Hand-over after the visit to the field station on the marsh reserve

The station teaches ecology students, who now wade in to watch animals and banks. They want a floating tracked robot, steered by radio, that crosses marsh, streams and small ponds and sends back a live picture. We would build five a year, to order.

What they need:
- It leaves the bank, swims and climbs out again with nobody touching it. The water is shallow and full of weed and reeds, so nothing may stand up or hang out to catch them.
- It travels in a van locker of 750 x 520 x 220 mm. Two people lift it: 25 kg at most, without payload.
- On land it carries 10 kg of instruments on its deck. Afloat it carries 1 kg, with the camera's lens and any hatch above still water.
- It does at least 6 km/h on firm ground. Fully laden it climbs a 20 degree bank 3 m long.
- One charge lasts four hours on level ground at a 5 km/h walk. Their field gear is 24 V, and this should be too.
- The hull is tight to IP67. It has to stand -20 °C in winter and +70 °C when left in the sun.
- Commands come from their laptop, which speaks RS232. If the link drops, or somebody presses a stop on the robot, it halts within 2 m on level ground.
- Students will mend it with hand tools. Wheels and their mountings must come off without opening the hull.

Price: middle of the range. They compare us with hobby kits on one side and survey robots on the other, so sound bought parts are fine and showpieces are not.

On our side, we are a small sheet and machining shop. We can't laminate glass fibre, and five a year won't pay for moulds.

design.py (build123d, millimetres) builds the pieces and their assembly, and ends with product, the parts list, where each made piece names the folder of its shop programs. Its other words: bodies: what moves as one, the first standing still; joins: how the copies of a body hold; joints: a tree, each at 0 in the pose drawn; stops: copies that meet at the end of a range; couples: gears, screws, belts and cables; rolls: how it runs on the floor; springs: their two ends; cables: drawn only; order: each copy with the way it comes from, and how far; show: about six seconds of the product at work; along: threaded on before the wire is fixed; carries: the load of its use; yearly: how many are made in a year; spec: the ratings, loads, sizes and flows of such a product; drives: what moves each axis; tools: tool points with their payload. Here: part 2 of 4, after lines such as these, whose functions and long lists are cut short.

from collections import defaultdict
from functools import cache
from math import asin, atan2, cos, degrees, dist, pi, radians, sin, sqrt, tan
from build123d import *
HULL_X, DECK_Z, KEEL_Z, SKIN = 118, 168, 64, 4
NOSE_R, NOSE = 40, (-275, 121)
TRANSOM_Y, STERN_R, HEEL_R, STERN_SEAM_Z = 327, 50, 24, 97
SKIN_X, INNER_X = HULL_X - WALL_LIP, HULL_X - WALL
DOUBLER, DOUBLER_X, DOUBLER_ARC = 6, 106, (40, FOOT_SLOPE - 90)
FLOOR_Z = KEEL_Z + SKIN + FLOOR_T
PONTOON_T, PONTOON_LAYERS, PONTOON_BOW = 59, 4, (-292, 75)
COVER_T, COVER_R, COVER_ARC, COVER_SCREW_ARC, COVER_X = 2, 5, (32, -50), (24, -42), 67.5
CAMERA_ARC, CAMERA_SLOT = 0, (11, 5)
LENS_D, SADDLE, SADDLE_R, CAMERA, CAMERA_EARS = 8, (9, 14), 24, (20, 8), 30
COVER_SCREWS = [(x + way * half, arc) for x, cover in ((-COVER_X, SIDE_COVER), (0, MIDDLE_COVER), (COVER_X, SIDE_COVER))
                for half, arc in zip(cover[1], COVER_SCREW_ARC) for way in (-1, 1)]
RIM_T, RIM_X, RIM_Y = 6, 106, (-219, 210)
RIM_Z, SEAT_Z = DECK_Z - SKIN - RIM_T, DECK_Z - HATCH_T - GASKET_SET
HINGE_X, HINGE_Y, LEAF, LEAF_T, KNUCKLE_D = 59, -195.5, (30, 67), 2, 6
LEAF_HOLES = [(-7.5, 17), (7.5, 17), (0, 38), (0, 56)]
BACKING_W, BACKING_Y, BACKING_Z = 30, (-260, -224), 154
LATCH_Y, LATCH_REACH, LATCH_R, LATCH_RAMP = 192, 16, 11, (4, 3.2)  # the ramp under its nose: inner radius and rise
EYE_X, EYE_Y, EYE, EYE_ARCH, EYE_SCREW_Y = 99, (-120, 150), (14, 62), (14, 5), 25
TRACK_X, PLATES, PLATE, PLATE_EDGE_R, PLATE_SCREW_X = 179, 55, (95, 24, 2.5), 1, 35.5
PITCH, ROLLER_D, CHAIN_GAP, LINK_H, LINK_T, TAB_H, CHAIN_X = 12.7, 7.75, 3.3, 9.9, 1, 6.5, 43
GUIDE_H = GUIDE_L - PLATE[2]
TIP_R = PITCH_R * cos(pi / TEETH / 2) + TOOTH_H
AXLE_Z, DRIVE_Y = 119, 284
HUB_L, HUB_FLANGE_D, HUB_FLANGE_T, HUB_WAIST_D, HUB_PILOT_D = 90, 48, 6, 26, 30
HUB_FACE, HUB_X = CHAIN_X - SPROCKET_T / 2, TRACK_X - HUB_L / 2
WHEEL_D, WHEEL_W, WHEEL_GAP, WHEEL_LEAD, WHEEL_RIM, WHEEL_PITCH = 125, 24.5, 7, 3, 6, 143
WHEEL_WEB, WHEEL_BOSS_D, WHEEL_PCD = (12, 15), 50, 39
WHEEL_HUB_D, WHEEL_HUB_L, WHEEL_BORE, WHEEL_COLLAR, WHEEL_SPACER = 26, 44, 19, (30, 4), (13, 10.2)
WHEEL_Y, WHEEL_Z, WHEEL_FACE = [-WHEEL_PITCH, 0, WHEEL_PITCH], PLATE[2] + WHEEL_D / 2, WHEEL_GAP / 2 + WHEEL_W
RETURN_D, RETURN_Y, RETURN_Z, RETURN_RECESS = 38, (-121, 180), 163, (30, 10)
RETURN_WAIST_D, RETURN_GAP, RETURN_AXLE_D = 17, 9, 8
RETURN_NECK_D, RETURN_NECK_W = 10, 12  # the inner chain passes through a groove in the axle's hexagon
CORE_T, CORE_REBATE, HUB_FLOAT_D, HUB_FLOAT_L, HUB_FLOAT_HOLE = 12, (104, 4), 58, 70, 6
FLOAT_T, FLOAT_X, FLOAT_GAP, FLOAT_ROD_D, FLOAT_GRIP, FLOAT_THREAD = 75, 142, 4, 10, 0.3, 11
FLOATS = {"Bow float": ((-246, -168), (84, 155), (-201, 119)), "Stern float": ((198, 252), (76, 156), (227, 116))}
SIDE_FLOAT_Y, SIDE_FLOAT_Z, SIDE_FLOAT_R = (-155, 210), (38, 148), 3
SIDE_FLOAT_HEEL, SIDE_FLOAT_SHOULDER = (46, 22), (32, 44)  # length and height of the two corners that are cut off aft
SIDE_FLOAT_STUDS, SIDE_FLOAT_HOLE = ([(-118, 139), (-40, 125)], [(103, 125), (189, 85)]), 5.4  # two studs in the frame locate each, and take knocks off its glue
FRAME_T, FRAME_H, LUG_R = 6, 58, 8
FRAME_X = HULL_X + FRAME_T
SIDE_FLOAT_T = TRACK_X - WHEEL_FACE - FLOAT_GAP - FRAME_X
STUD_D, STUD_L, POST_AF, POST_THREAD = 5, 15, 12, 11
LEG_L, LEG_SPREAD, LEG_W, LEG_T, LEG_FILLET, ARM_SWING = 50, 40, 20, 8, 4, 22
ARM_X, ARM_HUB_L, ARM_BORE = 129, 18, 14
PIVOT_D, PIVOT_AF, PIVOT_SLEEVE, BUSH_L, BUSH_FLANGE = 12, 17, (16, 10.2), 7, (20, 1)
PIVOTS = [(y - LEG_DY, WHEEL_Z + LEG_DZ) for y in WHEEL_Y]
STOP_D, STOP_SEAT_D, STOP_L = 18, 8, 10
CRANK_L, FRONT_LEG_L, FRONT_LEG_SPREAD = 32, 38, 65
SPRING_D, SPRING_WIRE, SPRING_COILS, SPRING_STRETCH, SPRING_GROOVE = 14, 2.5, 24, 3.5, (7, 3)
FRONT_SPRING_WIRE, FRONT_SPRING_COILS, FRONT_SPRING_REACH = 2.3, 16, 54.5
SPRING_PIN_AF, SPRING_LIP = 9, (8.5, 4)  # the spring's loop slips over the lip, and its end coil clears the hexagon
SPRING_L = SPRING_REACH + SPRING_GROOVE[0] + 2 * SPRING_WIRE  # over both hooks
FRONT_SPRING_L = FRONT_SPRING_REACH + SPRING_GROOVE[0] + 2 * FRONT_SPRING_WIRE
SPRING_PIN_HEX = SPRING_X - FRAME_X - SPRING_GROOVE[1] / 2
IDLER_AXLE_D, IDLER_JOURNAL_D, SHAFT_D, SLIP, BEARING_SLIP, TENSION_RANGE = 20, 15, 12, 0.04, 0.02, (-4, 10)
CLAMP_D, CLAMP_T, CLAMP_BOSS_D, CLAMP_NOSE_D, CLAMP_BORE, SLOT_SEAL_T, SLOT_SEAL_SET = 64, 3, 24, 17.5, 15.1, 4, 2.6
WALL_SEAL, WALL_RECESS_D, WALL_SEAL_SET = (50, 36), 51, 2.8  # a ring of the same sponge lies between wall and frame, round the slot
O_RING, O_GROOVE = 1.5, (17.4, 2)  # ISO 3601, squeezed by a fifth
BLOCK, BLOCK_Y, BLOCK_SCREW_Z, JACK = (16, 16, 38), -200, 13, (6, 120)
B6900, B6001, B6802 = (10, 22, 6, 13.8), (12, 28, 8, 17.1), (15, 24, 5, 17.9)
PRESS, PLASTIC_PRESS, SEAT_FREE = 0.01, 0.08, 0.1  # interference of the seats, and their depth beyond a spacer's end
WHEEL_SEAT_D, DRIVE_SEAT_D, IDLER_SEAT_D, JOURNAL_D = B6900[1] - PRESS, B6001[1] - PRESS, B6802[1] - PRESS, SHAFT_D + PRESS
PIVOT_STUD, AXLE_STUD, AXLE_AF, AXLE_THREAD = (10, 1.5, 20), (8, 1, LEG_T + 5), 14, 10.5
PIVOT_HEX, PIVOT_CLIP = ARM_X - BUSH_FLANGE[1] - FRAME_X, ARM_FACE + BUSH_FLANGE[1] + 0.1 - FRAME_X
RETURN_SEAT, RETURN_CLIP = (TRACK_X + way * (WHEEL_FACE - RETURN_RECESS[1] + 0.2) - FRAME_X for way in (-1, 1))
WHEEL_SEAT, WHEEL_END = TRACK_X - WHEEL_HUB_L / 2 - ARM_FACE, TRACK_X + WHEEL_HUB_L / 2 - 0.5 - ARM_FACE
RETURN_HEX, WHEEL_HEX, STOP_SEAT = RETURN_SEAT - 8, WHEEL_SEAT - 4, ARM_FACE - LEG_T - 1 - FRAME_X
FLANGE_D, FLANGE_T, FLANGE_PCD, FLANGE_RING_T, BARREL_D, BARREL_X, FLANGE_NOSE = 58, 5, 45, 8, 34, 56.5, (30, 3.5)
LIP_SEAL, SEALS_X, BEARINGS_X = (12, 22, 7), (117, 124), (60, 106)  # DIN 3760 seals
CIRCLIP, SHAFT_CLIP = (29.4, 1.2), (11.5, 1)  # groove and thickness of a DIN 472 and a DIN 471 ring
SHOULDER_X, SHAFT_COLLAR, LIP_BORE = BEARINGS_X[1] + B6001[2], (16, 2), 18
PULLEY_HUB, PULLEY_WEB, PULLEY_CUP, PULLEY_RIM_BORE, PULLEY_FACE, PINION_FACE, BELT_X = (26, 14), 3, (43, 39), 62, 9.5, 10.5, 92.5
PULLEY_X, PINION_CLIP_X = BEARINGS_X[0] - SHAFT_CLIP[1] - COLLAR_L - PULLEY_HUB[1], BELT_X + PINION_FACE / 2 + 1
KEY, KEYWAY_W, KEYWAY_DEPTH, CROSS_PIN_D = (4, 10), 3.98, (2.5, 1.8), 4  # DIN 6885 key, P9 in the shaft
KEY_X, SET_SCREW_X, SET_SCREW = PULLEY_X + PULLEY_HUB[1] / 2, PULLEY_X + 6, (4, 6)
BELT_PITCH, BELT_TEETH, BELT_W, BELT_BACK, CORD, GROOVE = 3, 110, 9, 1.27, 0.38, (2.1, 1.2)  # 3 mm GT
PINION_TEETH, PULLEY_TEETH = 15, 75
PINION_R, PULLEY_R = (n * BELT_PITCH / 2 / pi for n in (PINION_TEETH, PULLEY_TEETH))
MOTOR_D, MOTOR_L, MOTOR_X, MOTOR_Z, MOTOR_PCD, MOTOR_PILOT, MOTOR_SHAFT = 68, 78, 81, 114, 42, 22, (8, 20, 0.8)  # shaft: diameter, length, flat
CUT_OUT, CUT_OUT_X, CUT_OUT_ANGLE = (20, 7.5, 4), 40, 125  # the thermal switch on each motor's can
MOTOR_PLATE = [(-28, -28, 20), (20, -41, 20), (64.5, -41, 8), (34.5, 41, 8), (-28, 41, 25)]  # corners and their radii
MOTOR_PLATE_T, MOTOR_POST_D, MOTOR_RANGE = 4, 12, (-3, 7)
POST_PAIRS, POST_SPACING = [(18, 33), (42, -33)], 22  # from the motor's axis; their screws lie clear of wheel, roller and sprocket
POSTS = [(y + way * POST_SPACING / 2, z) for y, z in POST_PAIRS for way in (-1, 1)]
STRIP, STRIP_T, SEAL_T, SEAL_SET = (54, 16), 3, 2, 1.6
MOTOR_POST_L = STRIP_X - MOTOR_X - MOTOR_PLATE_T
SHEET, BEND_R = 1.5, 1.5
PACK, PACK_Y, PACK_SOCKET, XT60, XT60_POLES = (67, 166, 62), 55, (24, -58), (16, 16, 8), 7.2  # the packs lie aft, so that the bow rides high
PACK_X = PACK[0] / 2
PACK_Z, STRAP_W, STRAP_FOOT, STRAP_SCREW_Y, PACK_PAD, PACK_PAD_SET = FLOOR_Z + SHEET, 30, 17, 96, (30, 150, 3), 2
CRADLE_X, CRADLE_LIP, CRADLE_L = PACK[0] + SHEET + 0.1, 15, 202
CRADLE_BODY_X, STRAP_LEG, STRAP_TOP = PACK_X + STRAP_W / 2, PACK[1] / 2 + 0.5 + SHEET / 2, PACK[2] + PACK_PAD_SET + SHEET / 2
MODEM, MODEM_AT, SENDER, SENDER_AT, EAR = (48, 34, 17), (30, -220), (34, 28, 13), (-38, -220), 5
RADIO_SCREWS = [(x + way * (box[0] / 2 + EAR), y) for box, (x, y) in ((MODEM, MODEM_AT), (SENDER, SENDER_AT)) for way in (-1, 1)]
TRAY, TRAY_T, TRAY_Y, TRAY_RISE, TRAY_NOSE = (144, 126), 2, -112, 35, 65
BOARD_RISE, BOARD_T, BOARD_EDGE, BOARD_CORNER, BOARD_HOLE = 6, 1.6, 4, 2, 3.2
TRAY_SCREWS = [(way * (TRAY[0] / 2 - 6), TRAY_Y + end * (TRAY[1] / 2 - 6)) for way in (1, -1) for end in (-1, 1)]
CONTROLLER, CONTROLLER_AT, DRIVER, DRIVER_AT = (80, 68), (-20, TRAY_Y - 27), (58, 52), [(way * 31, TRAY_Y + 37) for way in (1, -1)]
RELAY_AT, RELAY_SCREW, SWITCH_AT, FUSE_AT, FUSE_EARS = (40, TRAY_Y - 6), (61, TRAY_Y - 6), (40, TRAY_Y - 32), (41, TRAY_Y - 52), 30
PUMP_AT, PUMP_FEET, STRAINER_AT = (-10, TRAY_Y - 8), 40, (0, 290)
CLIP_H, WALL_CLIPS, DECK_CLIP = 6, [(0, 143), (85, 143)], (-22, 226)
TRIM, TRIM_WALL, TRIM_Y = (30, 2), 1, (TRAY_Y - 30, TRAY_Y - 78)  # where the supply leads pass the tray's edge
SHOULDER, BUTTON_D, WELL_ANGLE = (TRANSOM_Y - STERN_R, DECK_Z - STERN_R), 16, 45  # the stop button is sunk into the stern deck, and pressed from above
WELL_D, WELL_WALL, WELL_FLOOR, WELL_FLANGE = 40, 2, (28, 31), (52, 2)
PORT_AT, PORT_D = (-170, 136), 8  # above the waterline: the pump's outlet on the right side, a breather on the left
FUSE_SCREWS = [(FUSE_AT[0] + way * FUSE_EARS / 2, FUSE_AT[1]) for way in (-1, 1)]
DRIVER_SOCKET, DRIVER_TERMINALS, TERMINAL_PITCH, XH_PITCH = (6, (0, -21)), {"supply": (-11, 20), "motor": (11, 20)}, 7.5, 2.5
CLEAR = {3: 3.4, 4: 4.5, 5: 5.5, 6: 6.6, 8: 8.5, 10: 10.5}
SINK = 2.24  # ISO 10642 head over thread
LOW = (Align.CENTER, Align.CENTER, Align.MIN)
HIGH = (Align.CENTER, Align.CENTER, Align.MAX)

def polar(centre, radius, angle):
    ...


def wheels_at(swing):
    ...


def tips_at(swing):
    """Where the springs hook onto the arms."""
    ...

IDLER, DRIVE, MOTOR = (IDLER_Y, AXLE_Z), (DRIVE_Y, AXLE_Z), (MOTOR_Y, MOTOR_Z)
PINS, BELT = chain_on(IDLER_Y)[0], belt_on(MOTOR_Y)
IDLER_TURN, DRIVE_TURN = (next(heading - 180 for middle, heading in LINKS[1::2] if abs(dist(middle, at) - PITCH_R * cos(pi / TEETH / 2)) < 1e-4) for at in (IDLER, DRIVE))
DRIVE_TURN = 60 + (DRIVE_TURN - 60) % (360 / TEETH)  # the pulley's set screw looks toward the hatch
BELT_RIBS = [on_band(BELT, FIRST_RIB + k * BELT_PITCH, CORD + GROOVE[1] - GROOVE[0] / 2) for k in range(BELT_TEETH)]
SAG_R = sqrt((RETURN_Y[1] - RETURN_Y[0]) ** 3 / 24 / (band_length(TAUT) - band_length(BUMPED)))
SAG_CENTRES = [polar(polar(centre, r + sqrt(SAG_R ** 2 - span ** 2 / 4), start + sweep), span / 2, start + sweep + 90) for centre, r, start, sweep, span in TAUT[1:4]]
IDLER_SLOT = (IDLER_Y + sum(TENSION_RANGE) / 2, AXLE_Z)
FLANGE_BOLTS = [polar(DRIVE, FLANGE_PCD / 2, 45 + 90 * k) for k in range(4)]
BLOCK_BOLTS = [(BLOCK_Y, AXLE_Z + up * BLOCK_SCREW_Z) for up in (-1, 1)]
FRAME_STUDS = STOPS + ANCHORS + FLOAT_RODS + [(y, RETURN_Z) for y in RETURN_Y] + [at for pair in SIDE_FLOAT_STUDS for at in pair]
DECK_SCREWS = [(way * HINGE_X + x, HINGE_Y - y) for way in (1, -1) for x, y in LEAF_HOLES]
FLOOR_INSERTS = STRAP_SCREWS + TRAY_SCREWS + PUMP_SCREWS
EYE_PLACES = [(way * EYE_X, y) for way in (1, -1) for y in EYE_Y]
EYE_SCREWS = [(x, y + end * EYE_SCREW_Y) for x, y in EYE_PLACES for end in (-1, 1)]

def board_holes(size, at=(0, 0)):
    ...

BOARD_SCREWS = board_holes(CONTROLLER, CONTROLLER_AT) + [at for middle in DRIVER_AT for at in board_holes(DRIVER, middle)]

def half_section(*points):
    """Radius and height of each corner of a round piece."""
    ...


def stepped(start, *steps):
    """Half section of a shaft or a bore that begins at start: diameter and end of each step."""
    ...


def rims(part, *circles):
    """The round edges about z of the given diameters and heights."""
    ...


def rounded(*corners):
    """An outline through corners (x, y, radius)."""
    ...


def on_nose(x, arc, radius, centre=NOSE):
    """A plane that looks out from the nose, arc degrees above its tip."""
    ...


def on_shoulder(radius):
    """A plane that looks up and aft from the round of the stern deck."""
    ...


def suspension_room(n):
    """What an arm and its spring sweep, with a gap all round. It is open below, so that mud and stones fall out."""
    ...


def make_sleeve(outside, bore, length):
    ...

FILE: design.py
def make_slot_seal():
    """Covers the idler axle's slot in every position."""
    return make_sleeve(CLAMP_D, CLAMP_BOSS_D, SLOT_SEAL_T)


def make_wall_seal():
    """Keeps the idler axle's slot tight where the plastic wall shrinks and grows against the frame."""
    return make_sleeve(*WALL_SEAL, SLOT_SEAL_T)


def make_tension_block():
    with BuildPart() as block:
        Box(BLOCK[0], BLOCK[2], BLOCK[1], align=LOW)
        with GridLocations(0, 2 * BLOCK_SCREW_Z, 1, 2):
            Hole(2)
        with Locations(Plane.YZ * Pos(0, BLOCK[1] / 2)):
            Hole(JACK[0] / 2)
    return block.part


def arm_point(way, length=LEG_L, spread=LEG_SPREAD):
    """A place on one of an arm's legs, from its pivot."""
    return polar((0, 0), length, 270 + way * spread)


def make_v_arm(side, front=False):
    """The aft leg carries the twin wheel, the other the spring; the stop stands between them. A front arm meets it with the heel of its crank."""
    pivot, axle, crank = (0, 0), arm_point(side), arm_point(-side, CRANK_L)
    tip = arm_point(-side, FRONT_LEG_L, FRONT_LEG_SPREAD) if front else arm_point(-side)
    runs = [(pivot, axle), (pivot, crank), (crank, tip)] if front else [(pivot, axle), (pivot, tip)]
    with BuildPart() as arm:
        with BuildSketch(Plane.XY.offset(ARM_HUB_L - LEG_T)) as legs:
            for start, end in runs:
                SlotCenterPoint((Vector(start) + Vector(end)) / 2, end, LEG_W)
            fillet(legs.vertices().sort_by_distance((0, -LEG_W, 0))[0], LEG_FILLET)
            if front:
                fillet(legs.vertices().sort_by_distance(Vector(tip) / 2)[0], LEG_FILLET)
        extrude(amount=LEG_T)
        Cylinder(LEG_W / 2, ARM_HUB_L - LEG_T, align=LOW)
        Hole(ARM_BORE / 2)
        chamfer(rims(arm, (ARM_BORE, 0), (ARM_BORE, ARM_HUB_L)), 0.3)
        for at, d in ((axle, AXLE_STUD[0]), (tip, STUD_D)):
            with Locations(at):
                Hole(d / 2)
    return arm.part


def make_post(flats, hex_length, stud, *steps):
    """Turned from hexagon bar, with round steps above the hexagon. Under z = 0 it has a threaded stud (diameter, pitch, length), or else it is tapped for one."""
    with BuildPart() as post:
        with BuildSketch():
            RegularPolygon(flats / 2, 6, major_radius=False)
        extrude(amount=hex_length)
        revolve(stepped(hex_length, *steps))
        chamfer(rims(post, steps[-1]), 0.6)
        if stud:
            d, pitch, length = stud
            revolve(stepped(-length, (d, -1.5 * pitch), (d - 1.4 * pitch, 0)))
            chamfer(rims(post, (d, -length)), 0.6)
        else:
            Cylinder(STUD_D / 2, POST_THREAD, align=LOW, mode=Mode.SUBTRACT)
    return post.part


def make_pivot_pin():
    """Its stud bolts frame and wall together; a DIN 6799 9 clip keeps the arm on."""
    return make_post(PIVOT_AF, PIVOT_HEX, PIVOT_STUD, (PIVOT_D - SLIP, PIVOT_CLIP), (9, PIVOT_CLIP + 1.15), (PIVOT_D - SLIP, PIVOT_CLIP + 2.5))


def make_wheel_axle():
    return make_post(AXLE_AF, WHEEL_HEX, AXLE_STUD, (AXLE_AF - 0.5, WHEEL_SEAT), (B6900[0] - BEARING_SLIP, WHEEL_END), (4.6, WHEEL_END + 1.5), (6, WHEEL_END + AXLE_THREAD))


def make_roller_axle():
    """A DIN 6799 6 clip keeps the roller on."""
    d = RETURN_AXLE_D - 0.2
    with BuildPart() as axle:
        add(make_post(POST_AF, RETURN_HEX, None, (POST_AF - 0.5, RETURN_SEAT), (d, RETURN_CLIP), (6, RETURN_CLIP + 0.75), (d, RETURN_CLIP + 3)))
        with BuildSketch(Plane.XZ):
            with Locations((RETURN_NECK_D / 2, TRACK_X - CHAIN_X - FRAME_X)):
                Rectangle(POST_AF, RETURN_NECK_W, align=(Align.MIN, Align.CENTER))
        revolve(mode=Mode.SUBTRACT)
    return axle.part


def make_stop_post():
    return make_post(POST_AF, STOP_SEAT, None, (STOP_SEAT_D, STOP_SEAT + STOP_L))


def make_float_rod():
    """A screw and washer in its end hold the float against the hexagon."""
    end = FLOAT_X + FLOAT_T - FRAME_X
    with BuildPart() as rod:
        add(make_post(POST_AF, FLOAT_X - FRAME_X, None, (FLOAT_ROD_D, end)))
        with Locations((0, 0, end)):
            Cylinder(2, FLOAT_THREAD, align=HIGH, mode=Mode.SUBTRACT)
    return rod.part


def make_spring_pin():
    """The spring's hook lies in its groove."""
    groove = SPRING_PIN_HEX + SPRING_GROOVE[1]
    with BuildPart() as pin:
        add(make_post(SPRING_PIN_AF, SPRING_PIN_HEX, None, (SPRING_GROOVE[0], groove), (SPRING_LIP[0], groove + SPRING_LIP[1])))
        Hole(STUD_D / 2)
    return pin.part


def make_stop_rubber():
    return make_sleeve(STOP_D, STOP_SEAT_D, STOP_L)


def make_spring():
    return make_sleeve(SPRING_D, SPRING_D - 2 * SPRING_WIRE, SPRING_L)


def make_front_spring():
    return make_sleeve(SPRING_D, SPRING_D - 2 * FRONT_SPRING_WIRE, FRONT_SPRING_L)


def make_road_wheel():
    """Half of a twin wheel; z = 0 is where the two meet. The guide pins run in the gap between their rims."""
    (back, front), rim, bore, (collar_d, collar_t) = WHEEL_WEB, WHEEL_D / 2 - WHEEL_RIM, WHEEL_HUB_D - PLASTIC_PRESS, WHEEL_COLLAR
    with BuildPart() as wheel:
        revolve(half_section((0, 0), (WHEEL_BOSS_D / 2, 0), (WHEEL_BOSS_D / 2, back), (rim, back), (rim, WHEEL_GAP / 2), (WHEEL_D / 2, WHEEL_GAP / 2),
                             (WHEEL_D / 2, WHEEL_FACE), (rim, WHEEL_FACE), (rim, front), (0, front)))
        revolve(stepped(0, (collar_d + 0.4, collar_t / 2), (bore, front)), mode=Mode.SUBTRACT)
        chamfer(rims(wheel, (WHEEL_D, WHEEL_FACE)), 1)
        chamfer(rims(wheel, (WHEEL_D, WHEEL_GAP / 2)), WHEEL_LEAD)
        with PolarLocations(WHEEL_PCD / 2, 3, 90):
            Hole(CLEAR[4] / 2)
    return wheel.part


def make_wheel_hub():
    """Carries both bearings, and centres the two halves of a wheel, which clamp its collar."""
    end, floor, (collar_d, collar_t) = WHEEL_HUB_L / 2, WHEEL_HUB_L / 2 - B6900[2] - SEAT_FREE, WHEEL_COLLAR
    with BuildPart() as hub:
        revolve(stepped(-end, (WHEEL_HUB_D, -collar_t / 2), (collar_d, collar_t / 2), (WHEEL_HUB_D, end)))
        revolve(stepped(-end, (WHEEL_SEAT_D, -floor), (WHEEL_BORE, floor), (WHEEL_SEAT_D, end)), mode=Mode.SUBTRACT)
        chamfer(rims(hub, *[(d, way * end) for d in (WHEEL_HUB_D, WHEEL_SEAT_D) for way in (-1, 1)]), 0.5)
    return hub.part


def make_foam_core():
    """A little larger than the wheel's rim, which grips it; its rebate clears the guide pins."""
    with BuildPart() as core:
        revolve(stepped(0, (WHEEL_D - 2 * WHEEL_RIM + 0.5, CORE_T - CORE_REBATE[1]), (CORE_REBATE[0], CORE_T)))
        Hole(WHEEL_BOSS_D / 2 + 0.25)
    return core.part


def make_hub_float():
    """One of two shells round a drive hub; a punch reaches the cross pin through its hole."""
    with BuildPart() as shell:
        with BuildSketch():
            Circle(HUB_FLOAT_D / 2)
            Circle(HUB_WAIST_D / 2, mode=Mode.SUBTRACT)
            split(bisect_by=Plane.ZX)
        extrude(amount=HUB_FLOAT_L)
        with Locations(Plane.ZX * Pos(HUB_FLOAT_L / 2, 0)):
            Hole(HUB_FLOAT_HOLE / 2)
    return shell.part


def make_return_roller():
    floor = WHEEL_FACE - RETURN_RECESS[1]
    with BuildPart() as roller:
        revolve(stepped(-WHEEL_FACE, (RETURN_D, -RETURN_GAP / 2), (RETURN_WAIST_D, RETURN_GAP / 2), (RETURN_D, WHEEL_FACE)))
        revolve(stepped(-WHEEL_FACE, (RETURN_RECESS[0], -floor), (RETURN_AXLE_D, floor), (RETURN_RECESS[0], WHEEL_FACE)), mode=Mode.SUBTRACT)
        chamfer(rims(roller, (RETURN_D, WHEEL_FACE), (RETURN_D, -WHEEL_FACE)), 1)
    return roller.part


def make_float(name):
    """It clears sprockets and rollers, wheels and arms over their whole travel, and the guide pins of the upper run at its slackest."""
    (fore, aft), (low, high), rod = FLOATS[name]
    with BuildPart() as block:
        with BuildSketch():
            with Locations(((fore + aft) / 2, (low + high) / 2)):
                Rectangle(aft - fore, high - low)
            for radius, places in ((WHEEL_D / 2, wheels_at(0) + wheels_at(ARM_SWING)), (LEG_W / 2, tips_at(0)),
                                   (TIP_R, [IDLER, DRIVE]), (RETURN_D / 2, [(y, RETURN_Z) for y in RETURN_Y])):
                with Locations(*places):
                    Circle(radius + FLOAT_GAP, mode=Mode.SUBTRACT)
            with Locations(*SAG_CENTRES):
                Circle(SAG_R - TAB_H + GUIDE_H + FLOAT_GAP, mode=Mode.SUBTRACT)
        extrude(amount=FLOAT_T)
        with Locations(rod):
            Hole((FLOAT_ROD_D - FLOAT_GRIP) / 2)
    return block.part


def make_bow_float():
    return make_float("Bow float")


def make_stern_float():
    return make_float("Stern float")


def make_side_float(which):
    """It clears arms and springs over their whole travel, and the inner chain at its slackest. The rear spring parts the front float from the rear one."""
    (fore, aft), (low, high), heel, shoulder = SIDE_FLOAT_Y, SIDE_FLOAT_Z, SIDE_FLOAT_HEEL, SIDE_FLOAT_SHOULDER
    with BuildSketch(mode=Mode.PRIVATE) as both:
        Polygon((fore, high), (fore, low), (aft - heel[0], low), (aft, low + heel[1]), (aft, high - shoulder[1]), (aft - shoulder[0], high), align=None)
        for n in range(len(PIVOTS)):
            add(suspension_room(n), mode=Mode.SUBTRACT)
        with Locations(*SAG_CENTRES):
            Circle(SAG_R + LINK_H / 2 + FLOAT_GAP, mode=Mode.SUBTRACT)
    with BuildPart() as block:
        with BuildSketch():
            add(both.faces().sort_by(Axis.X)[which])
            offset(amount=-SIDE_FLOAT_R)
            offset(amount=SIDE_FLOAT_R)
        extrude(amount=SIDE_FLOAT_T)
        with Locations(*SIDE_FLOAT_STUDS[which]):
            Hole(SIDE_FLOAT_HOLE / 2)
    return block.part


def make_front_side_float():
    return make_side_float(0)


def make_rear_side_float():
    return make_side_float(1)


# ---------------------------------------------------------------- Drive

def make_bearing_flange():
    """z is the distance from the hull's middle. Seals and bearings go in from the dry side."""
    face, lip = FRAME_X + FLANGE_T, SEALS_X[1] + LIP_SEAL[2]
    end = face + FLANGE_NOSE[1]
    with BuildPart() as flange:
        revolve(stepped(BARREL_X, (BARREL_D, FRAME_X), (FLANGE_D, face), (FLANGE_NOSE[0], end)))
        revolve(stepped(BARREL_X, (DRIVE_SEAT_D, BEARINGS_X[0] - CIRCLIP[1] - 0.1), (CIRCLIP[0], BEARINGS_X[0]), (DRIVE_SEAT_D, SHOULDER_X),
                        (B6001[1] - 3, SEALS_X[0]), (LIP_SEAL[1], lip), (LIP_BORE, end)), mode=Mode.SUBTRACT)
        chamfer(rims(flange, (BARREL_D, BARREL_X), (DRIVE_SEAT_D, BARREL_X), (LIP_SEAL[1], SEALS_X[0]), (FLANGE_NOSE[0], end)), 0.5)
        with Locations((0, 0, face)):
            with PolarLocations(FLANGE_PCD / 2, 4, 45):
                CounterSinkHole(CLEAR[5] / 2, 5 * SINK / 2, FLANGE_T, 90)
    return flange.part


def make_flange_ring():
    """Bonded inside the wall; its threads take the flange's screws."""
    with BuildPart() as ring:
        add(make_sleeve(FLANGE_D, BARREL_D + 0.5, FLANGE_RING_T))
        with PolarLocations(FLANGE_PCD / 2, 4, 45):
            Hole(2.5)
    return ring.part


def make_drive_shaft():
    """z is the distance from the hull's middle. It is hardened, against knocks and the seals' wear."""
    start, end, groove = PULLEY_X, HUB_X + HUB_L, BEARINGS_X[0] - SHAFT_CLIP[1] - 0.1
    with BuildPart() as shaft:
        revolve(stepped(start, (SHAFT_D - SLIP, groove), (SHAFT_CLIP[0], BEARINGS_X[0]), (JOURNAL_D, SHOULDER_X), (SHAFT_COLLAR[0], SHOULDER_X + SHAFT_COLLAR[1]),
                        (SHAFT_D, HUB_X), (SHAFT_D - SLIP, end)))
        chamfer(rims(shaft, (SHAFT_D - SLIP, start), (SHAFT_D - SLIP, end)), 0.8)
        with BuildSketch(Plane.ZX.offset(SHAFT_D / 2 - KEYWAY_DEPTH[0])):
            with Locations((KEY_X, 0)):
                SlotOverall(KEY[1], KEYWAY_W)
        extrude(amount=KEY[0], mode=Mode.SUBTRACT)
        with Locations(Plane.XZ * Pos(0, TRACK_X)):
            Hole(CROSS_PIN_D / 2, SHAFT_D)
    return shaft.part


def belt_grooves(teeth):
    with BuildSketch(mode=Mode.PRIVATE) as grooves:
        with PolarLocations(teeth * BELT_PITCH / 2 / pi - CORD - GROOVE[1], teeth, 90):
            SlotOverall(2 * GROOVE[0], GROOVE[0], align=(Align.MIN, Align.CENTER))
    return grooves.sketch

def make_pulley():
    """A bell that reaches over the flange's barrel, so that the belt pulls between the two bearings."""
    floor, teeth, end = PULLEY_X + PULLEY_HUB[1], BELT_X - PULLEY_FACE / 2, BELT_X + PULLEY_FACE / 2
    with BuildPart() as pulley:
        revolve(stepped(PULLEY_X, (PULLEY_HUB[0], floor - PULLEY_WEB), (PULLEY_CUP[0], teeth), (2 * (PULLEY_R - CORD), end)))
        revolve(stepped(PULLEY_X, (SHAFT_D, floor), (PULLEY_CUP[1], teeth + PULLEY_WEB), (PULLEY_RIM_BORE, end)), mode=Mode.SUBTRACT)
        chamfer(rims(pulley, (SHAFT_D, floor), (PULLEY_HUB[0], PULLEY_X)), 0.5)
        extrude(Plane.XY.offset(teeth) * belt_grooves(PULLEY_TEETH), PULLEY_FACE, mode=Mode.SUBTRACT)
        with Locations((0, 0, PULLEY_X)):
            Box(KEY[0], SHAFT_D / 2 + KEYWAY_DEPTH[1], PULLEY_HUB[1], align=(Align.CENTER, Align.MIN, Align.MIN), mode=Mode.SUBTRACT)
        with Locations(Plane.ZX * Pos(SET_SCREW_X, 0)):
            Cylinder(SET_SCREW[0] / 2, PULLEY_HUB[0], align=LOW, mode=Mode.SUBTRACT)
    return pulley.part


def motor_shaft_section():
    with BuildSketch(mode=Mode.PRIVATE) as section:
        Circle(MOTOR_SHAFT[0] / 2)
        with Locations((0, MOTOR_SHAFT[0] / 2)):
            Rectangle(MOTOR_SHAFT[0], 2 * MOTOR_SHAFT[2], mode=Mode.SUBTRACT)
    return section.sketch


def make_pinion():
    with BuildPart() as pinion:
        Cylinder(PINION_R - CORD, PINION_FACE)
        extrude(belt_grooves(PINION_TEETH), PINION_FACE, both=True, mode=Mode.SUBTRACT)
        with Locations(*[(0, 0, way * (PINION_FACE + 1) / 2) for way in (-1, 1)]):
            Cylinder(PINION_R + 2, 1)
        extrude(motor_shaft_section(), PINION_FACE, both=True, mode=Mode.SUBTRACT)
    return pinion.part


def make_belt():
    with BuildPart() as belt:
        with BuildSketch():
            for grown, mode in ((BELT_BACK - CORD, Mode.ADD), (-CORD, Mode.SUBTRACT)):
                with BuildLine():
                    small, large = (CenterArc(centre, r + grown, start, sweep) for centre, r, start, sweep, _ in BELT)
                    Line(small @ 1, large @ 0)
                    Line(large @ 1, small @ 0)
                make_face(mode=mode)
            with Locations(*BELT_RIBS):
                Circle(GROOVE[0] / 2 - 0.15)
        extrude(amount=BELT_W / 2, both=True)
    return belt.part


def make_motor():
    with BuildPart() as motor:
        revolve(stepped(-MOTOR_L, (MOTOR_D, -MOTOR_L + 12), (MOTOR_D - 1, -9), (MOTOR_D, 0), (MOTOR_PILOT, 3)))
        chamfer(rims(motor, (MOTOR_D, -MOTOR_L), (MOTOR_D, 0)), 2)
        revolve(stepped(-MOTOR_L + 3, (MOTOR_SHAFT[0] + 0.1, -MOTOR_L + 12), (47, -10), (MOTOR_SHAFT[0] + 0.1, 3)), mode=Mode.SUBTRACT)
        with PolarLocations(MOTOR_PCD / 2, 3, 90):
            Cylinder(2, 8, align=HIGH, mode=Mode.SUBTRACT)
        with Locations((0, -MOTOR_D / 2, -MOTOR_L + 7)):
            Box(14, 6, 6)
    return motor.part


def make_motor_rotor():
    with BuildPart() as rotor:
        revolve(stepped(-MOTOR_L + 3.1, (MOTOR_SHAFT[0], -MOTOR_L + 13), (22, -MOTOR_L + 25), (46, -12), (MOTOR_SHAFT[0], BELT_X - PINION_FACE / 2 - 1 - MOTOR_X)))
        extrude(motor_shaft_section(), MOTOR_SHAFT[1])
        groove = PINION_CLIP_X - MOTOR_X
        revolve(half_section((3, groove), (5, groove), (5, groove + 0.75), (3, groove + 0.75)), mode=Mode.SUBTRACT)
    return rotor.part


def make_cut_out():
    with BuildPart() as switch:
        with Locations((0, 0, (MOTOR_D - 1) / 2 + CUT_OUT[2])):
            Box(*CUT_OUT[:2], CUT_OUT[2] + 1, align=HIGH)
        Cylinder((MOTOR_D - 1) / 2, CUT_OUT[0], rotation=(0, 90, 0), mode=Mode.SUBTRACT)
    return switch.part


def make_motor_plate(side):
    """The motor's screws are sunk from the wall's side, the posts' screws from the motor's."""
    with BuildPart() as plate:
        with BuildSketch():
            add(rounded(*[(side * y, z, r) for y, z, r in MOTOR_PLATE]))
            Circle(MOTOR_PILOT / 2 + 0.1, mode=Mode.SUBTRACT)
        extrude(amount=-MOTOR_PLATE_T)
        with PolarLocations(MOTOR_PCD / 2, 3, 90):
            CounterSinkHole(CLEAR[4] / 2, 4 * SINK / 2, MOTOR_PLATE_T, 90)
        with Locations(*[Location((side * y, z, -MOTOR_PLATE_T), (180, 0, 0)) for y, z in POSTS]):
            CounterSinkHole(CLEAR[5] / 2, 5 * SINK / 2, MOTOR_PLATE_T, 90)
    return plate.part


def make_motor_post():
    return make_sleeve(MOTOR_POST_D, 5, MOTOR_POST_L)


def make_strip(thickness):
    with BuildPart() as strip:
        with BuildSketch():
            RectangleRounded(*STRIP, 4)
            with GridLocations(POST_SPACING, 0, 2, 1):
                Circle(CLEAR[5] / 2, mode=Mode.SUBTRACT)
        extrude(amount=thickness)
    return strip.part


def make_motor_strip():
    return make_strip(STRIP_T)


def make_motor_seal():
    """Covers two of the adjuster's slots from the dry side."""
    return make_strip(SEAL_T)


# ---------------------------------------------------------------- Batteries, radios and boards

def bent_strip(plane, *corners):
    """Section of a sheet that is bent along these corners of its middle line."""
    with BuildSketch(plane, mode=Mode.PRIVATE) as section:
        with BuildLine():
            FilletPolyline(*corners, radius=BEND_R + SHEET / 2)
        trace(line_width=SHEET)
    return section.sketch


def make_battery_cradle():
    """Bridges the sump; two lips guide the packs."""
    middle, lip = SHEET / 2, CRADLE_X - SHEET / 2
    with BuildPart() as cradle:
        with BuildSketch():
            RectangleRounded(2 * CRADLE_BODY_X, CRADLE_L, 5)
        extrude(amount=SHEET)
        extrude(bent_strip(Plane.XZ, (-lip, CRADLE_LIP), (-lip, middle), (lip, middle), (lip, CRADLE_LIP)), PACK[1] / 2, both=True)
        with GridLocations(2 * PACK_X, 2 * STRAP_SCREW_Y, 2, 2):
            Hole(CLEAR[4] / 2)
    return cradle.part


def make_battery_strap():
    half = [(STRAP_LEG + STRAP_FOOT, SHEET / 2), (STRAP_LEG, SHEET / 2), (STRAP_LEG, STRAP_TOP)]
    with BuildPart() as strap:
        extrude(bent_strip(Plane.YZ, *half, *[(-y, z) for y, z in reversed(half)]), STRAP_W / 2, both=True)
        with GridLocations(0, 2 * STRAP_SCREW_Y, 1, 2):
            Hole(CLEAR[4] / 2)
    return strap.part


def make_battery_pad():
    with BuildPart() as pad:
        with BuildSketch():
            RectangleRounded(*PACK_PAD[:2], 3)
        extrude(amount=PACK_PAD[2])
    return pad.part


def make_tray():
    """Its nose carries the radios under the plastic foredeck."""
    with BuildPart() as tray:
        with BuildSketch():
            with Locations((0, TRAY_Y - TRAY_NOSE / 2)):
                RectangleRounded(TRAY[0], TRAY[1] + TRAY_NOSE, 5)
            for d, places in ((CLEAR[4], TRAY_SCREWS + [RELAY_SCREW]), (CLEAR[3], BOARD_SCREWS + FUSE_SCREWS + RADIO_SCREWS), (12.2, [SWITCH_AT])):
                with Locations(*places):
                    Circle(d / 2, mode=Mode.SUBTRACT)
        extrude(amount=TRAY_T)
    return tray.part


def make_edge_trim():
    """A rubber channel over the tray's edge, which lies at x = 0."""
    length, depth = TRIM
    with BuildPart() as trim:
        with Locations((TRIM_WALL, 0, 0)):
            Box(depth + TRIM_WALL, length, TRAY_T + 2 * TRIM_WALL, align=(Align.MAX, Align.CENTER, Align.CENTER))
        Box(depth, length, TRAY_T, align=(Align.MAX, Align.CENTER, Align.CENTER), mode=Mode.SUBTRACT)
    return trim.part


def make_board(size):
    with BuildPart() as board:
        with BuildSketch():
            RectangleRounded(*size, BOARD_CORNER)
            with Locations(*board_holes(size)):
                Circle(BOARD_HOLE / 2, mode=Mode.SUBTRACT)
        extrude(amount=BOARD_T)
    return board.part


def make_controller_board():
    return make_board(CONTROLLER)


def make_driver_board():
    return make_board(DRIVER)


def make_socket(poles):
    """JST XH header; the slot in its wall keys the plug."""
    with BuildPart() as socket:
        Box(XH_PITCH * (poles + 1), 5.8, 7, align=LOW)
        with Locations((0, 0, 2)):
            Box(XH_PITCH * (poles + 1) - 1.6, 4.2, 5, align=LOW, mode=Mode.SUBTRACT)
        with Locations((0, -2.5, 3)):
            Box(1.6, 1, 4, align=LOW, mode=Mode.SUBTRACT)
    return socket.part


def make_plug(poles):
    with BuildPart() as plug:
        with Locations((0, 0, 2)):
            Box(XH_PITCH * (poles + 1) - 1.6, 4.2, 7.8, align=LOW)
        with Locations((0, -2.4, 3.5)):
            Box(1.4, 0.8, 6.3, align=LOW)
    return plug.part


def make_terminal():
    with BuildPart() as terminal:
        Box(2 * TERMINAL_PITCH, 10, 14, align=LOW)
        with Locations((0, 0, 14)):
            with GridLocations(TERMINAL_PITCH, 0, 2, 1):
                Hole(2.2, 2)
    return terminal.part


def make_battery_pack():
    """Ten D cells, two by five, in a sleeve, with an XT60 socket that looks forward."""
    with BuildPart() as pack:
        with BuildSketch():
            RectangleRounded(PACK[0], PACK[1], 16)
        extrude(amount=PACK[2])
        fillet(pack.edges().filter_by(Plane.XY), 2)
        with Locations((*PACK_SOCKET, PACK[2])):
            Box(*XT60, align=LOW)
        extrude(Location((*PACK_SOCKET, PACK[2])) * xt60_nose(), XT60[1] / 2, dir=(0, -1, 0), mode=Mode.SUBTRACT)
    return pack.part


def xt60_nose():
    """Two cut corners key the plug."""
    with BuildSketch(Plane.XZ * Pos(0, XT60[2] / 2), mode=Mode.PRIVATE) as nose:
        Rectangle(XT60[0] - 2, XT60[2] - 2)
        chamfer(nose.vertices().group_by(Axis.X)[0], 2)
    return nose.sketch


def make_battery_plug():
    with BuildPart() as plug:
        extrude(xt60_nose(), XT60[1] / 2, dir=(0, -1, 0))
        with Locations((0, -0.75 * XT60[1], XT60[2] / 2)):
            Box(XT60[0], XT60[1] / 2, XT60[2] - 0.4)
    return plug.part


def make_cable_clip():
    with BuildPart() as clip:
        with BuildSketch():
            RectangleRounded(18, 18, 2)
        extrude(amount=1.5)
        with BuildSketch(Plane.XZ):
            with Locations((0, CLIP_H)):
                Circle(CLIP_H - 0.5)
                Circle(CLIP_H - 2, mode=Mode.SUBTRACT)
        extrude(amount=3, both=True)
    return clip.part


def make_strainer():
    with BuildPart() as strainer:
        Box(20, 16, 7, align=LOW)
        with Locations((0, -8, 3.5)):
            Cylinder(2.2, 20, rotation=(90, 0, 0))
        with GridLocations(4, 0, 4, 1):
            Box(1.5, 16, 1, align=LOW, mode=Mode.SUBTRACT)
    return strainer.part


def make_radio(box, aerial):
    """A module with two ears, and an elbowed aerial that lies under the plastic foredeck."""
    with BuildPart() as radio:
        Box(*box, align=LOW)
        fillet(radio.edges().filter_by(Axis.Z), 2)
        with BuildSketch():
            SlotCenterToCenter(box[0] + 2 * EAR, 8)
            with GridLocations(box[0] + 2 * EAR, 0, 2, 1):
                Circle(CLEAR[3] / 2, mode=Mode.SUBTRACT)
        extrude(amount=2)
        with Locations((0, -aerial / abs(aerial) * 8, 0)):
            Cylinder(3, 27, align=LOW)
            with Locations((aerial / 2, 0, 23)):
                Cylinder(3.5, abs(aerial) + 8, rotation=(0, 90, 0))
    return radio.part


def make_camera():
    with BuildPart() as camera:
        Box(CAMERA[0], *CAMERA)
        with BuildSketch():
            SlotCenterToCenter(CAMERA_EARS, 7)
            with GridLocations(CAMERA_EARS, 0, 2, 1):
                Circle(1.2, mode=Mode.SUBTRACT)
        extrude(amount=-1.5)
        revolve(stepped(0, (LENS_D - 0.4, NOSE_R - SADDLE_R - 0.5)))
    return camera.part


def make_pump():
    with BuildPart() as pump:
        with BuildSketch():
            RectangleRounded(20, PUMP_FEET + 10, 4)
            with GridLocations(0, PUMP_FEET, 1, 2):
                Circle(CLEAR[4] / 2, mode=Mode.SUBTRACT)
        extrude(amount=3)
        with Locations((-8, 0, 14.5)):
            Cylinder(12.2, 34, rotation=(0, 90, 0))
        with Locations((20, 0, 14.5)):
            Cylinder(13.5, 24, rotation=(0, 90, 0))
        with Locations((14, 12, 14.5), (25, 12, 14.5)):
            Cylinder(2.2, 18, rotation=(90, 0, 0))
    return pump.part


def make_relay():
    with BuildPart() as relay:
        Box(28, 28, 25, align=LOW)
        fillet(relay.edges().filter_by(Axis.Z), 2)
        with BuildSketch():
            with Locations((RELAY_SCREW[0] - RELAY_AT[0], 0)):
                RectangleRounded(16, 14, 3)
                Circle(CLEAR[4] / 2, mode=Mode.SUBTRACT)
        extrude(amount=2)
        with Locations((0, 0, 25)):
            with GridLocations(16, 16, 2, 2):
                Box(6.3, 0.8, 8, align=LOW)
    return relay.part


def make_fuse_holder():
    with BuildPart() as holder:
        Box(22, 14, 16, align=LOW)
        with BuildSketch():
            SlotCenterToCenter(FUSE_EARS, 8)
            with GridLocations(FUSE_EARS, 0, 2, 1):
                Circle(CLEAR[3] / 2, mode=Mode.SUBTRACT)
        extrude(amount=2)
        with Locations((0, 0, 10)):
            Box(15, 3.5, 6, align=LOW, mode=Mode.SUBTRACT)
    return holder.part


def make_fuse():
    with BuildPart() as fuse:
        Box(15, 3.5, 6, align=LOW)
        with Locations((0, 0, 6)):
            Box(19, 5, 8, align=LOW)
    return fuse.part


def make_main_switch():
    with BuildPart() as switch:
        Box(28, 16, 18, align=HIGH)
        with Locations((-9, 0, -18), (9, 0, -18)):
            Box(0.8, 6.3, 7, align=HIGH)
        revolve(stepped(0, (12, 11)))
        with Locations(Location((0, 0, 9), (0, 8, 0))):
            Cone(2, 3, 19, align=LOW)
    return switch.part


def make_stop_button():
    with BuildPart() as button:
        revolve(stepped(-32, (14, -16), (BUTTON_D, 0), (21, 3), (13, 7), (24, 13)))
        fillet(rims(button, (24, 13)), 4)
    return button.part


def make_outlet():
    with BuildPart() as outlet:
        with BuildSketch():
            RegularPolygon(6.5, 6, major_radius=False)
        extrude(amount=4)
        revolve(stepped(-26, (4.5, -8), (PORT_D, 0)))
        Hole(1.5)
    return outlet.part


def make_breather():
    """The membrane under its cap passes air and gas, but no water."""
    with BuildPart() as vent:
        with BuildSketch():
            RegularPolygon(6.5, 6, major_radius=False)
        extrude(amount=3)
        revolve(stepped(-8, (PORT_D, 0), (11, 5.5)))
        revolve(stepped(-8, (4, 3)), mode=Mode.SUBTRACT)
    return vent.part


# ---------------------------------------------------------------- Standard parts

KEY_AF = {3: (2, 2.5), 4: (2.5, 3), 5: (3, 4), 6: (4, 5)}  # hexagon socket of flat and button heads, and of cap heads


def make_screw(d, length, *head):
    """head: its outline from the shank outward and up."""
    with BuildPart() as screw:
        revolve(half_section((0, -length), (0.4 * d, -length), (d / 2, 0.1 * d - length), *head, (0, head[-1][1])))
        with BuildSketch(Plane.XY.offset(head[-1][1])):
            RegularPolygon(KEY_AF[d][head[-1][1] == d] / 2, 6, major_radius=False)
        extrude(amount=-0.42 * d, mode=Mode.SUBTRACT)
    return screw.part


def make_flat_screw(d, length):
    return make_screw(d, length, (d / 2, -d * (SINK - 1) / 2), (d * SINK / 2, 0))


def make_button_screw(d, length):
    return make_screw(d, length, (d / 2, 0), (0.95 * d, 0), (0.95 * d, 0.1 * d), (0.76 * d, 0.36 * d), (0.42 * d, 0.55 * d))


def make_cap_screw(d, length):
    r = {3: 2.75, 4: 3.5, 5: 4.25}[d]
    return make_screw(d, length, (d / 2, 0), (r, 0), (r, 0.9 * d), (r - 0.1 * d, d))


def make_set_screw():
    d, length = SET_SCREW
    with BuildPart() as screw:
        Cylinder(d / 2, length, align=HIGH)
        with BuildSketch():
            RegularPolygon(d / 4, 6, major_radius=False)
        extrude(amount=-0.6 * d, mode=Mode.SUBTRACT)
    return screw.part


def make_hex_bolt(d, length, flats, head):
    with BuildPart() as bolt:
        with BuildSketch():
            RegularPolygon(flats / 2, 6, major_radius=False)
        extrude(amount=head)
        Cylinder(d / 2, length, align=HIGH)
    return bolt.part


def make_stud():
    with BuildPart() as stud:
        revolve(stepped(0, (STUD_D, STUD_L)))
        chamfer(rims(stud, (STUD_D, STUD_L)), 0.6)
    return stud.part


def make_tapping_screw():
    with BuildPart() as screw:
        revolve(stepped(-6.5, (2.2, 0), (4, 1.6)))
    return screw.part


def make_nut(d, flats, height, crown=0):
    with BuildPart() as nut:
        with BuildSketch():
            RegularPolygon(flats / 2, 6, major_radius=False)
        extrude(amount=height)
        if crown:
            Cylinder(0.46 * flats, crown, align=LOW)
        Hole(d / 2)
    return nut.part


def make_standoff(d, flats, length, stud):
    """Hexagon spacer with a stud below and a tapped hole above."""
    with BuildPart() as standoff:
        with BuildSketch():
            RegularPolygon(flats / 2, 6, major_radius=False)
        extrude(amount=length)
        Cylinder(d / 2, stud, align=HIGH)
        with Locations((0, 0, length)):
            Cylinder(d / 2, min(length - 1, 9), align=HIGH, mode=Mode.SUBTRACT)
    return standoff.part


def make_inner_ring(size):
    return make_sleeve(size[3], size[0], size[2])


def make_outer_ring(size):
    return make_sleeve(size[1], size[3] + 0.6, size[2])


def make_clip(groove, thickness):
    with BuildPart() as clip:
        with BuildSketch():
            Circle(groove)
            Circle(groove / 2, mode=Mode.SUBTRACT)
            Rectangle(2 * groove, 0.82 * groove, align=(Align.MIN, Align.CENTER), mode=Mode.SUBTRACT)
        extrude(amount=thickness)
    return clip.part


def make_circlip(outside, bore, thickness):
    with BuildPart() as circlip:
        with BuildSketch():
            Circle(outside / 2)
            Circle(bore / 2, mode=Mode.SUBTRACT)
            Rectangle(outside, outside / 4, align=(Align.MIN, Align.CENTER), mode=Mode.SUBTRACT)
        extrude(amount=thickness)
    return circlip.part


def make_o_ring():
    with BuildPart() as ring:
        Torus((IDLER_JOURNAL_D + O_RING) / 2, O_RING / 2)
    return ring.part


def make_lip_seal():
    """Its rubber coat is 0.2 over the bore, its lip 0.4 under the shaft."""
    bore, outside, width = LIP_SEAL[0] / 2, LIP_SEAL[1] / 2 + 0.1, LIP_SEAL[2]
    with BuildPart() as seal:
        revolve(half_section((bore + 0.6, 0), (outside, 0), (outside, width), (outside - 1.3, width), (outside - 1.3, 1.5), (bore + 2, 1.5),
                             (bore + 2, width - 1), (bore + 0.6, width - 1), (bore - 0.2, width - 2.2), (bore + 0.6, width - 4)))
    return seal.part


def make_bush():
    with BuildPart() as bush:
        revolve(stepped(-BUSH_L + BUSH_FLANGE[1], (ARM_BORE + PLASTIC_PRESS, 0), BUSH_FLANGE))
        Hole(PIVOT_D / 2)
    return bush.part


def make_key():
    with BuildPart() as key:
        with BuildSketch(Plane.ZX.offset(SHAFT_D / 2 - KEYWAY_DEPTH[0])):
            SlotOverall(KEY[1], KEY[0])
        extrude(amount=KEY[0])
    return key.part


def make_cross_pin():
    with BuildPart() as pin:
        revolve(stepped(0, (CROSS_PIN_D + 0.05, 24)))
        chamfer(pin.edges().filter_by(GeomType.CIRCLE), 0.4)
        Hole(CROSS_PIN_D / 2 - 0.8)
    return pin.part


# ---------------------------------------------------------------- Where each copy sits, what holds it, and how it goes in

PLACES, BODIES = defaultdict(list), defaultdict(list, hull=[])
JOINS, JOINTS, STOPPED, COUPLES, SPRINGS, DRIVES, ROLLING, ORDER, CABLES = ([] for _ in range(9))
SIDES, NUMBER = {1: "left", -1: "right"}, {1: 1, -1: 2}
UP, DOWN = (0, 0, 300), (0, 0, -300)


def put(piece, place, body="hull"):
    PLACES[piece].append(place if isinstance(place, Location) else Location(place))
    BODIES[body].append(f"{piece}-{len(PLACES[piece])}")
    return BODIES[body][-1]


def across(side, x, at=(0, 0), turn=0, inward=False):
    """A place x from the middle on that side, its z looking outboard or inward, its y up but for a turn."""
    way = -side if inward else side
    return Plane((side * x, *at), (0, way * cos(radians(turn)), way * sin(radians(turn))), (way, 0, 0)).location


def upright(at, z, down=False):
    return Location((*at, z), (180 * down, 0, 0))


def fit(copies, *moves, steps=ORDER, **words):
    """One step of assembly; the moves lead from the copies' place outward."""
    copies = [copies] if isinstance(copies, str) else list(copies)
    way = {"path": [list(m) for m in moves]} if len(moves) > 1 else {"from": list(Vector(moves[0]).normalized()), "travel": Vector(moves[0]).length} if moves else {}
    steps.append({"put": copies, **way, **words})
    return copies[0] if len(copies) == 1 else copies


def fit_group(name, steps, *moves, **words):
    ORDER.append({"group": name, "steps": steps})
    fit("@" + name, *moves, **words)


def join(a, b, how):
    JOINS.append([a, b, how])


def bed(copies, on):
    """Whatever passes through the hull is bedded in sealant."""
    for copy in [copies] if isinstance(copies, str) else copies:
        join(copy, on, "glue")  # a soft sealant that seals and locks; screws carry the load, and it parts with a knife
    return copies


def hinge(name, on, side, x, at, **words):
    JOINTS.append({"name": name, "type": "hinge", "on": on, "moves": name, "at": [side * x, *at], "axis": [1, 0, 0], **words})


def out(side, travel=400):
    return (side * travel, 0, 0)


def via_hatch(x, y, *first):
    """Moves that free a piece at x, y inside the hull and lift it out through the hatch."""
    x, y = x + sum(m[0] for m in first), y + sum(m[1] for m in first)
    return (*first, *[m for m in ((max(min(x, 40), -40) - x, 0, 0), (0, max(min(y, 100), -120) - y, 0)) if any(m)], UP)


def bearing(kind, place, still, turning, seat):
    """The two rings of a bearing; seat says which of them is pressed in."""
    return [put(f"{kind} bearing {ring} ring", place, body) for ring, body in (("inner", still), ("outer", turning))][::seat]


def bow_doubler(deck):
    """Inserts and camera go into it on the bench."""
    steps, look = [], on_nose(0, CAMERA_ARC, SADDLE_R)
    doubler, inward = fit(put("Bow doubler", (0, *NOSE)), steps=steps), tuple(-look.z_dir * 60)
    for x, arc in COVER_SCREWS:
        back = on_nose(x, arc, NOSE_R - SKIN - DOUBLER - 0.1)
        join(fit(put("Insert M4", back.location * Rot(180, 0, 0)), tuple(-back.z_dir * 20), out(1), steps=steps), doubler, "press")
    ears = [look.location * Pos(way * CAMERA_EARS / 2, 0) for way in (-1, 1)]
    for saddle in fit([put("Camera saddle", ear) for ear in ears], inward, steps=steps):
        join(saddle, doubler, "glue")
    join(fit(put("Camera", look.location), inward, steps=steps), deck, "glue")
    fit([put("Tapping screw", ear * Location((0, 0, -1.5), (180, 0, 0))) for ear in ears], inward, steps=steps)
    fit_group("doubler", steps, (0, 20, 0), out(1))
    return doubler


def side_wall(side):
    """What the outside screws go into is bonded to the wall before the hull is closed."""
    steps = []
    wall = fit(put(f"Side wall {SIDES[side]}", across(1, side * INNER_X)), steps=steps)
    inside = [("Flange ring", DRIVE, 0), ("Tension block", (BLOCK_Y, AXLE_Z), 0)] + [("Cable clip", at, 90) for at in WALL_CLIPS]
    parts = [put(piece, across(side, INNER_X, at, inward=True) * Rot(0, 0, turn)) for piece, at, turn in inside]
    for part in fit(parts + [put("Pivot sleeve", across(side, INNER_X, at)) for at in PIVOTS], out(-side, 60), steps=steps):
        join(part, wall, "glue")
    fit_group(f"{SIDES[side]} wall", steps, out(side))
    return wall


def hull():
    tub = fit(put("Tub", (0, 0, 0)))
    floor = put("Floor board", (0, 0, KEEL_Z + SKIN))
    join(fit(floor, UP), tub, "glue")
    for insert in fit([put("Insert M4", upright(at, FLOOR_Z)) for at in FLOOR_INSERTS], UP):
        join(insert, floor, "press")  # all inserts are knurled and melted in
    deck = put("Deck", (0, 0, 0))
    join(fit(deck, out(1)), tub, "glue")
    steps = []
    rim = fit(put("Hatch rim", (0, 0, RIM_Z)), steps=steps)
    for insert in fit([put("Insert M3", upright(at, RIM_Z, down=True)) for at in DECK_SCREWS if at[1] > RIM_Y[0]], DOWN, steps=steps):
        join(insert, rim, "press")
    for insert in fit([put("Insert M4", upright(at, RIM_Z, down=True)) for at in EYE_SCREWS], DOWN, steps=steps):
        join(insert, rim, "press")
    fit_group("rim", steps, out(1))
    join(rim, deck, "glue")
    doubler = bow_doubler(deck)
    transom = fit(put("Transom plate", Plane((0, TRANSOM_Y - SKIN, STERN_SEAM_Z), (1, 0, 0), (0, -1, 0)).location), out(1))
    for lap in (doubler, transom):
        join(lap, deck, "glue")
        join(lap, tub, "glue")
    for side in SIDES:
        join(fit(put("Hinge pad", (side * HINGE_X, 0, DECK_Z)), UP), deck, "glue")
        backing = fit(put("Hinge backing", (side * HINGE_X, 0, BACKING_Z)), out(side))
        join(backing, deck, "glue")
        for _, y in LEAF_HOLES[2:]:
            join(fit(put("Insert M3", upright((side * HINGE_X, HINGE_Y - y), BACKING_Z, down=True)), (0, 0, -10), out(side)), backing, "press")
    for side in SIDES:
        wall = side_wall(side)
        join(wall, deck, "glue")
        join(wall, tub, "glue")


def hull_fittings():
    layers = [fit(put("Pontoon layer", across(1, (k - PONTOON_LAYERS / 2) * PONTOON_T)), DOWN) for k in range(PONTOON_LAYERS)]
    skid = fit(put("Skid", (0, 0, 0)), DOWN)
    for layer, neighbour in zip(layers, layers[1:] + [None]):
        for other in filter(None, ("Tub-1", skid, neighbour)):
            join(layer, other, "glue")
    covers = {x: bed(fit(put(piece, (x, *NOSE)), (0, -100, -15)), "Deck-1") for piece, x in (("Side cover", -COVER_X), ("Middle cover", 0), ("Side cover", COVER_X))}
    for (x, arc), cover in zip(COVER_SCREWS, [cover for cover in covers.values() for _ in range(4)]):
        seat = on_nose(x, arc, NOSE_R + COVER_T)
        bed(fit(put("Button screw M4x12", seat.location), tuple(seat.z_dir * 100)), cover)
    for x, y in EYE_PLACES:
        eye = bed(fit(put("Deck eye", (x, y, DECK_Z)), UP), "Deck-1")
        bed(fit([put("Button screw M4x10", upright((x, y + end * EYE_SCREW_Y), DECK_Z + SHEET)) for end in (-1, 1)], UP), eye)


def stern_fittings():
    # The strainer lies loose in the bilge, and is drawn forward under the motors by its hose
    join(fit(put("Strainer", upright(STRAINER_AT, KEEL_Z + SKIN)), (0, -200, 0), UP), "Tub-1", "rests")
    join(fit(put("Cable clip", upright(DECK_CLIP, DECK_Z - SKIN, down=True)), *via_hatch(*DECK_CLIP, (0, 0, -20))), "Deck-1", "glue")
    bed(fit(put("Latch bush", (0, LATCH_Y, DECK_Z)), UP), "Deck-1")
    fit(put("Latch washer", upright((0, LATCH_Y), RIM_Z, down=True)), *via_hatch(0, LATCH_Y, (0, 0, -20)))
    fit(put("Latch nut", upright((0, LATCH_Y), RIM_Z - 1.2, down=True)), *via_hatch(0, LATCH_Y, (0, 0, -20)))
    steps, (under, floor), away = [], WELL_FLOOR, on_shoulder(0).z_dir * 100
    well = fit(put("Button well", on_shoulder(0).location), steps=steps)
    bed(fit(put("Stop button", on_shoulder(floor).location), tuple(away), steps=steps), well)
    fit(put("Nut M16", on_shoulder(under).location * Rot(180, 0, 0)), tuple(-away), steps=steps)
    fit_group("stop button", steps, tuple(away))
    join(well, "Deck-1", "glue")


def side_frame(side):
    """The frame carries the running gear. Its posts screw onto clinched studs, so that each comes off from outside."""
    join(fit(put("Wall seal", across(side, HULL_X - WALL_SEAL_SET, IDLER_SLOT)), out(side)), f"Side wall {SIDES[side]}-1", "glue")
    steps = []
    frame = fit(put("Side frame", across(1, side * (HULL_X + FRAME_T / 2) - FRAME_T / 2)), steps=steps)
    for stud in fit([put("Stud", across(side, HULL_X, at)) for at in FRAME_STUDS], out(-side, 60), steps=steps):
        join(stud, frame, "press")
    fit_group(f"{SIDES[side]} frame", steps, out(side))
    join(frame, f"Side wall {SIDES[side]}-1", "glue")
    bed(fit([put("Pivot pin", across(side, FRAME_X, at)) for at in PIVOTS], out(side)), frame)
    bed(fit([put("Button screw M4x25", across(side, FRAME_X, at)) for at in BLOCK_BOLTS], out(side)), frame)
    bed(fit(put("Breather" if side > 0 else "Pump outlet", across(side, FRAME_X, PORT_AT)), out(side)), frame)

def drive_shaft(side):
    """The flange is built up on the bench with its seals, shaft and bearings, then bolted in."""
    track, steps = f"{SIDES[side]} track", []
    flange = fit(put("Bearing flange", across(side, 0, DRIVE)), steps=steps)
    for x in reversed(SEALS_X):
        join(fit(put("Shaft seal", across(side, x, DRIVE)), out(-side, 200), steps=steps), flange, "press")
    shaft = fit(put("Drive shaft", across(side, 0, DRIVE, DRIVE_TURN), track), out(-side, 200), steps=steps)
    for x in reversed(BEARINGS_X):
        inner, outer = fit(bearing("Drive", across(side, x, DRIVE), track, "hull", 1), out(-side, 200), steps=steps)
        join(inner, shaft, "press")
        join(outer, flange, "press")
        if x == BEARINGS_X[1]:
            fit(put("Drive spacer", across(side, BEARINGS_X[0] + B6001[2], DRIVE), track), out(-side, 200), steps=steps)
    join(fit(put("Circlip", across(side, BEARINGS_X[0] - CIRCLIP[1], DRIVE)), out(-side, 200), steps=steps), flange, "snap")
    join(fit(put("Shaft clip", across(side, BEARINGS_X[0] - SHAFT_CLIP[1], DRIVE), track), out(-side, 200), steps=steps), shaft, "snap")
    fit(put("Collar", across(side, PULLEY_X + PULLEY_HUB[1], DRIVE), track), out(-side, 200), steps=steps)
    join(fit(put("Key", across(side, KEY_X, DRIVE, DRIVE_TURN), track), (0, *polar((0, 0), 60, 90 + DRIVE_TURN)), steps=steps), shaft, "press")
    fit_group(f"{SIDES[side]} flange", steps, out(side))
    bed(flange, f"Side frame-{NUMBER[side]}")
    bed(fit([put("Flat screw M5x30", across(side, FRAME_X + FLANGE_T, at)) for at in FLANGE_BOLTS], out(side)), flange)
    shaft_end = across(side, 0, DRIVE, DRIVE_TURN)
    fit(put("Pulley", shaft_end, track), out(-side, 65), (0, -200, 0), UP)
    over_key = SHAFT_D / 2 - KEYWAY_DEPTH[0] + KEY[0] + SET_SCREW[1]
    fit(put("Set screw", shaft_end * Location((0, over_key, SET_SCREW_X), (-90, 0, 0)), track), (0, *polar((0, 0), 30, 90 + DRIVE_TURN)), (0, -150, 0), UP)
    hinge(track, "hull", side, TRACK_X, DRIVE)


def on_motor(side, radius):
    """Where the thermal switch lies on a motor's can."""
    return Plane((side * CUT_OUT_X, *polar(MOTOR, radius, CUT_OUT_ANGLE)), (1, 0, 0), (0, *polar((0, 0), 1, CUT_OUT_ANGLE)))
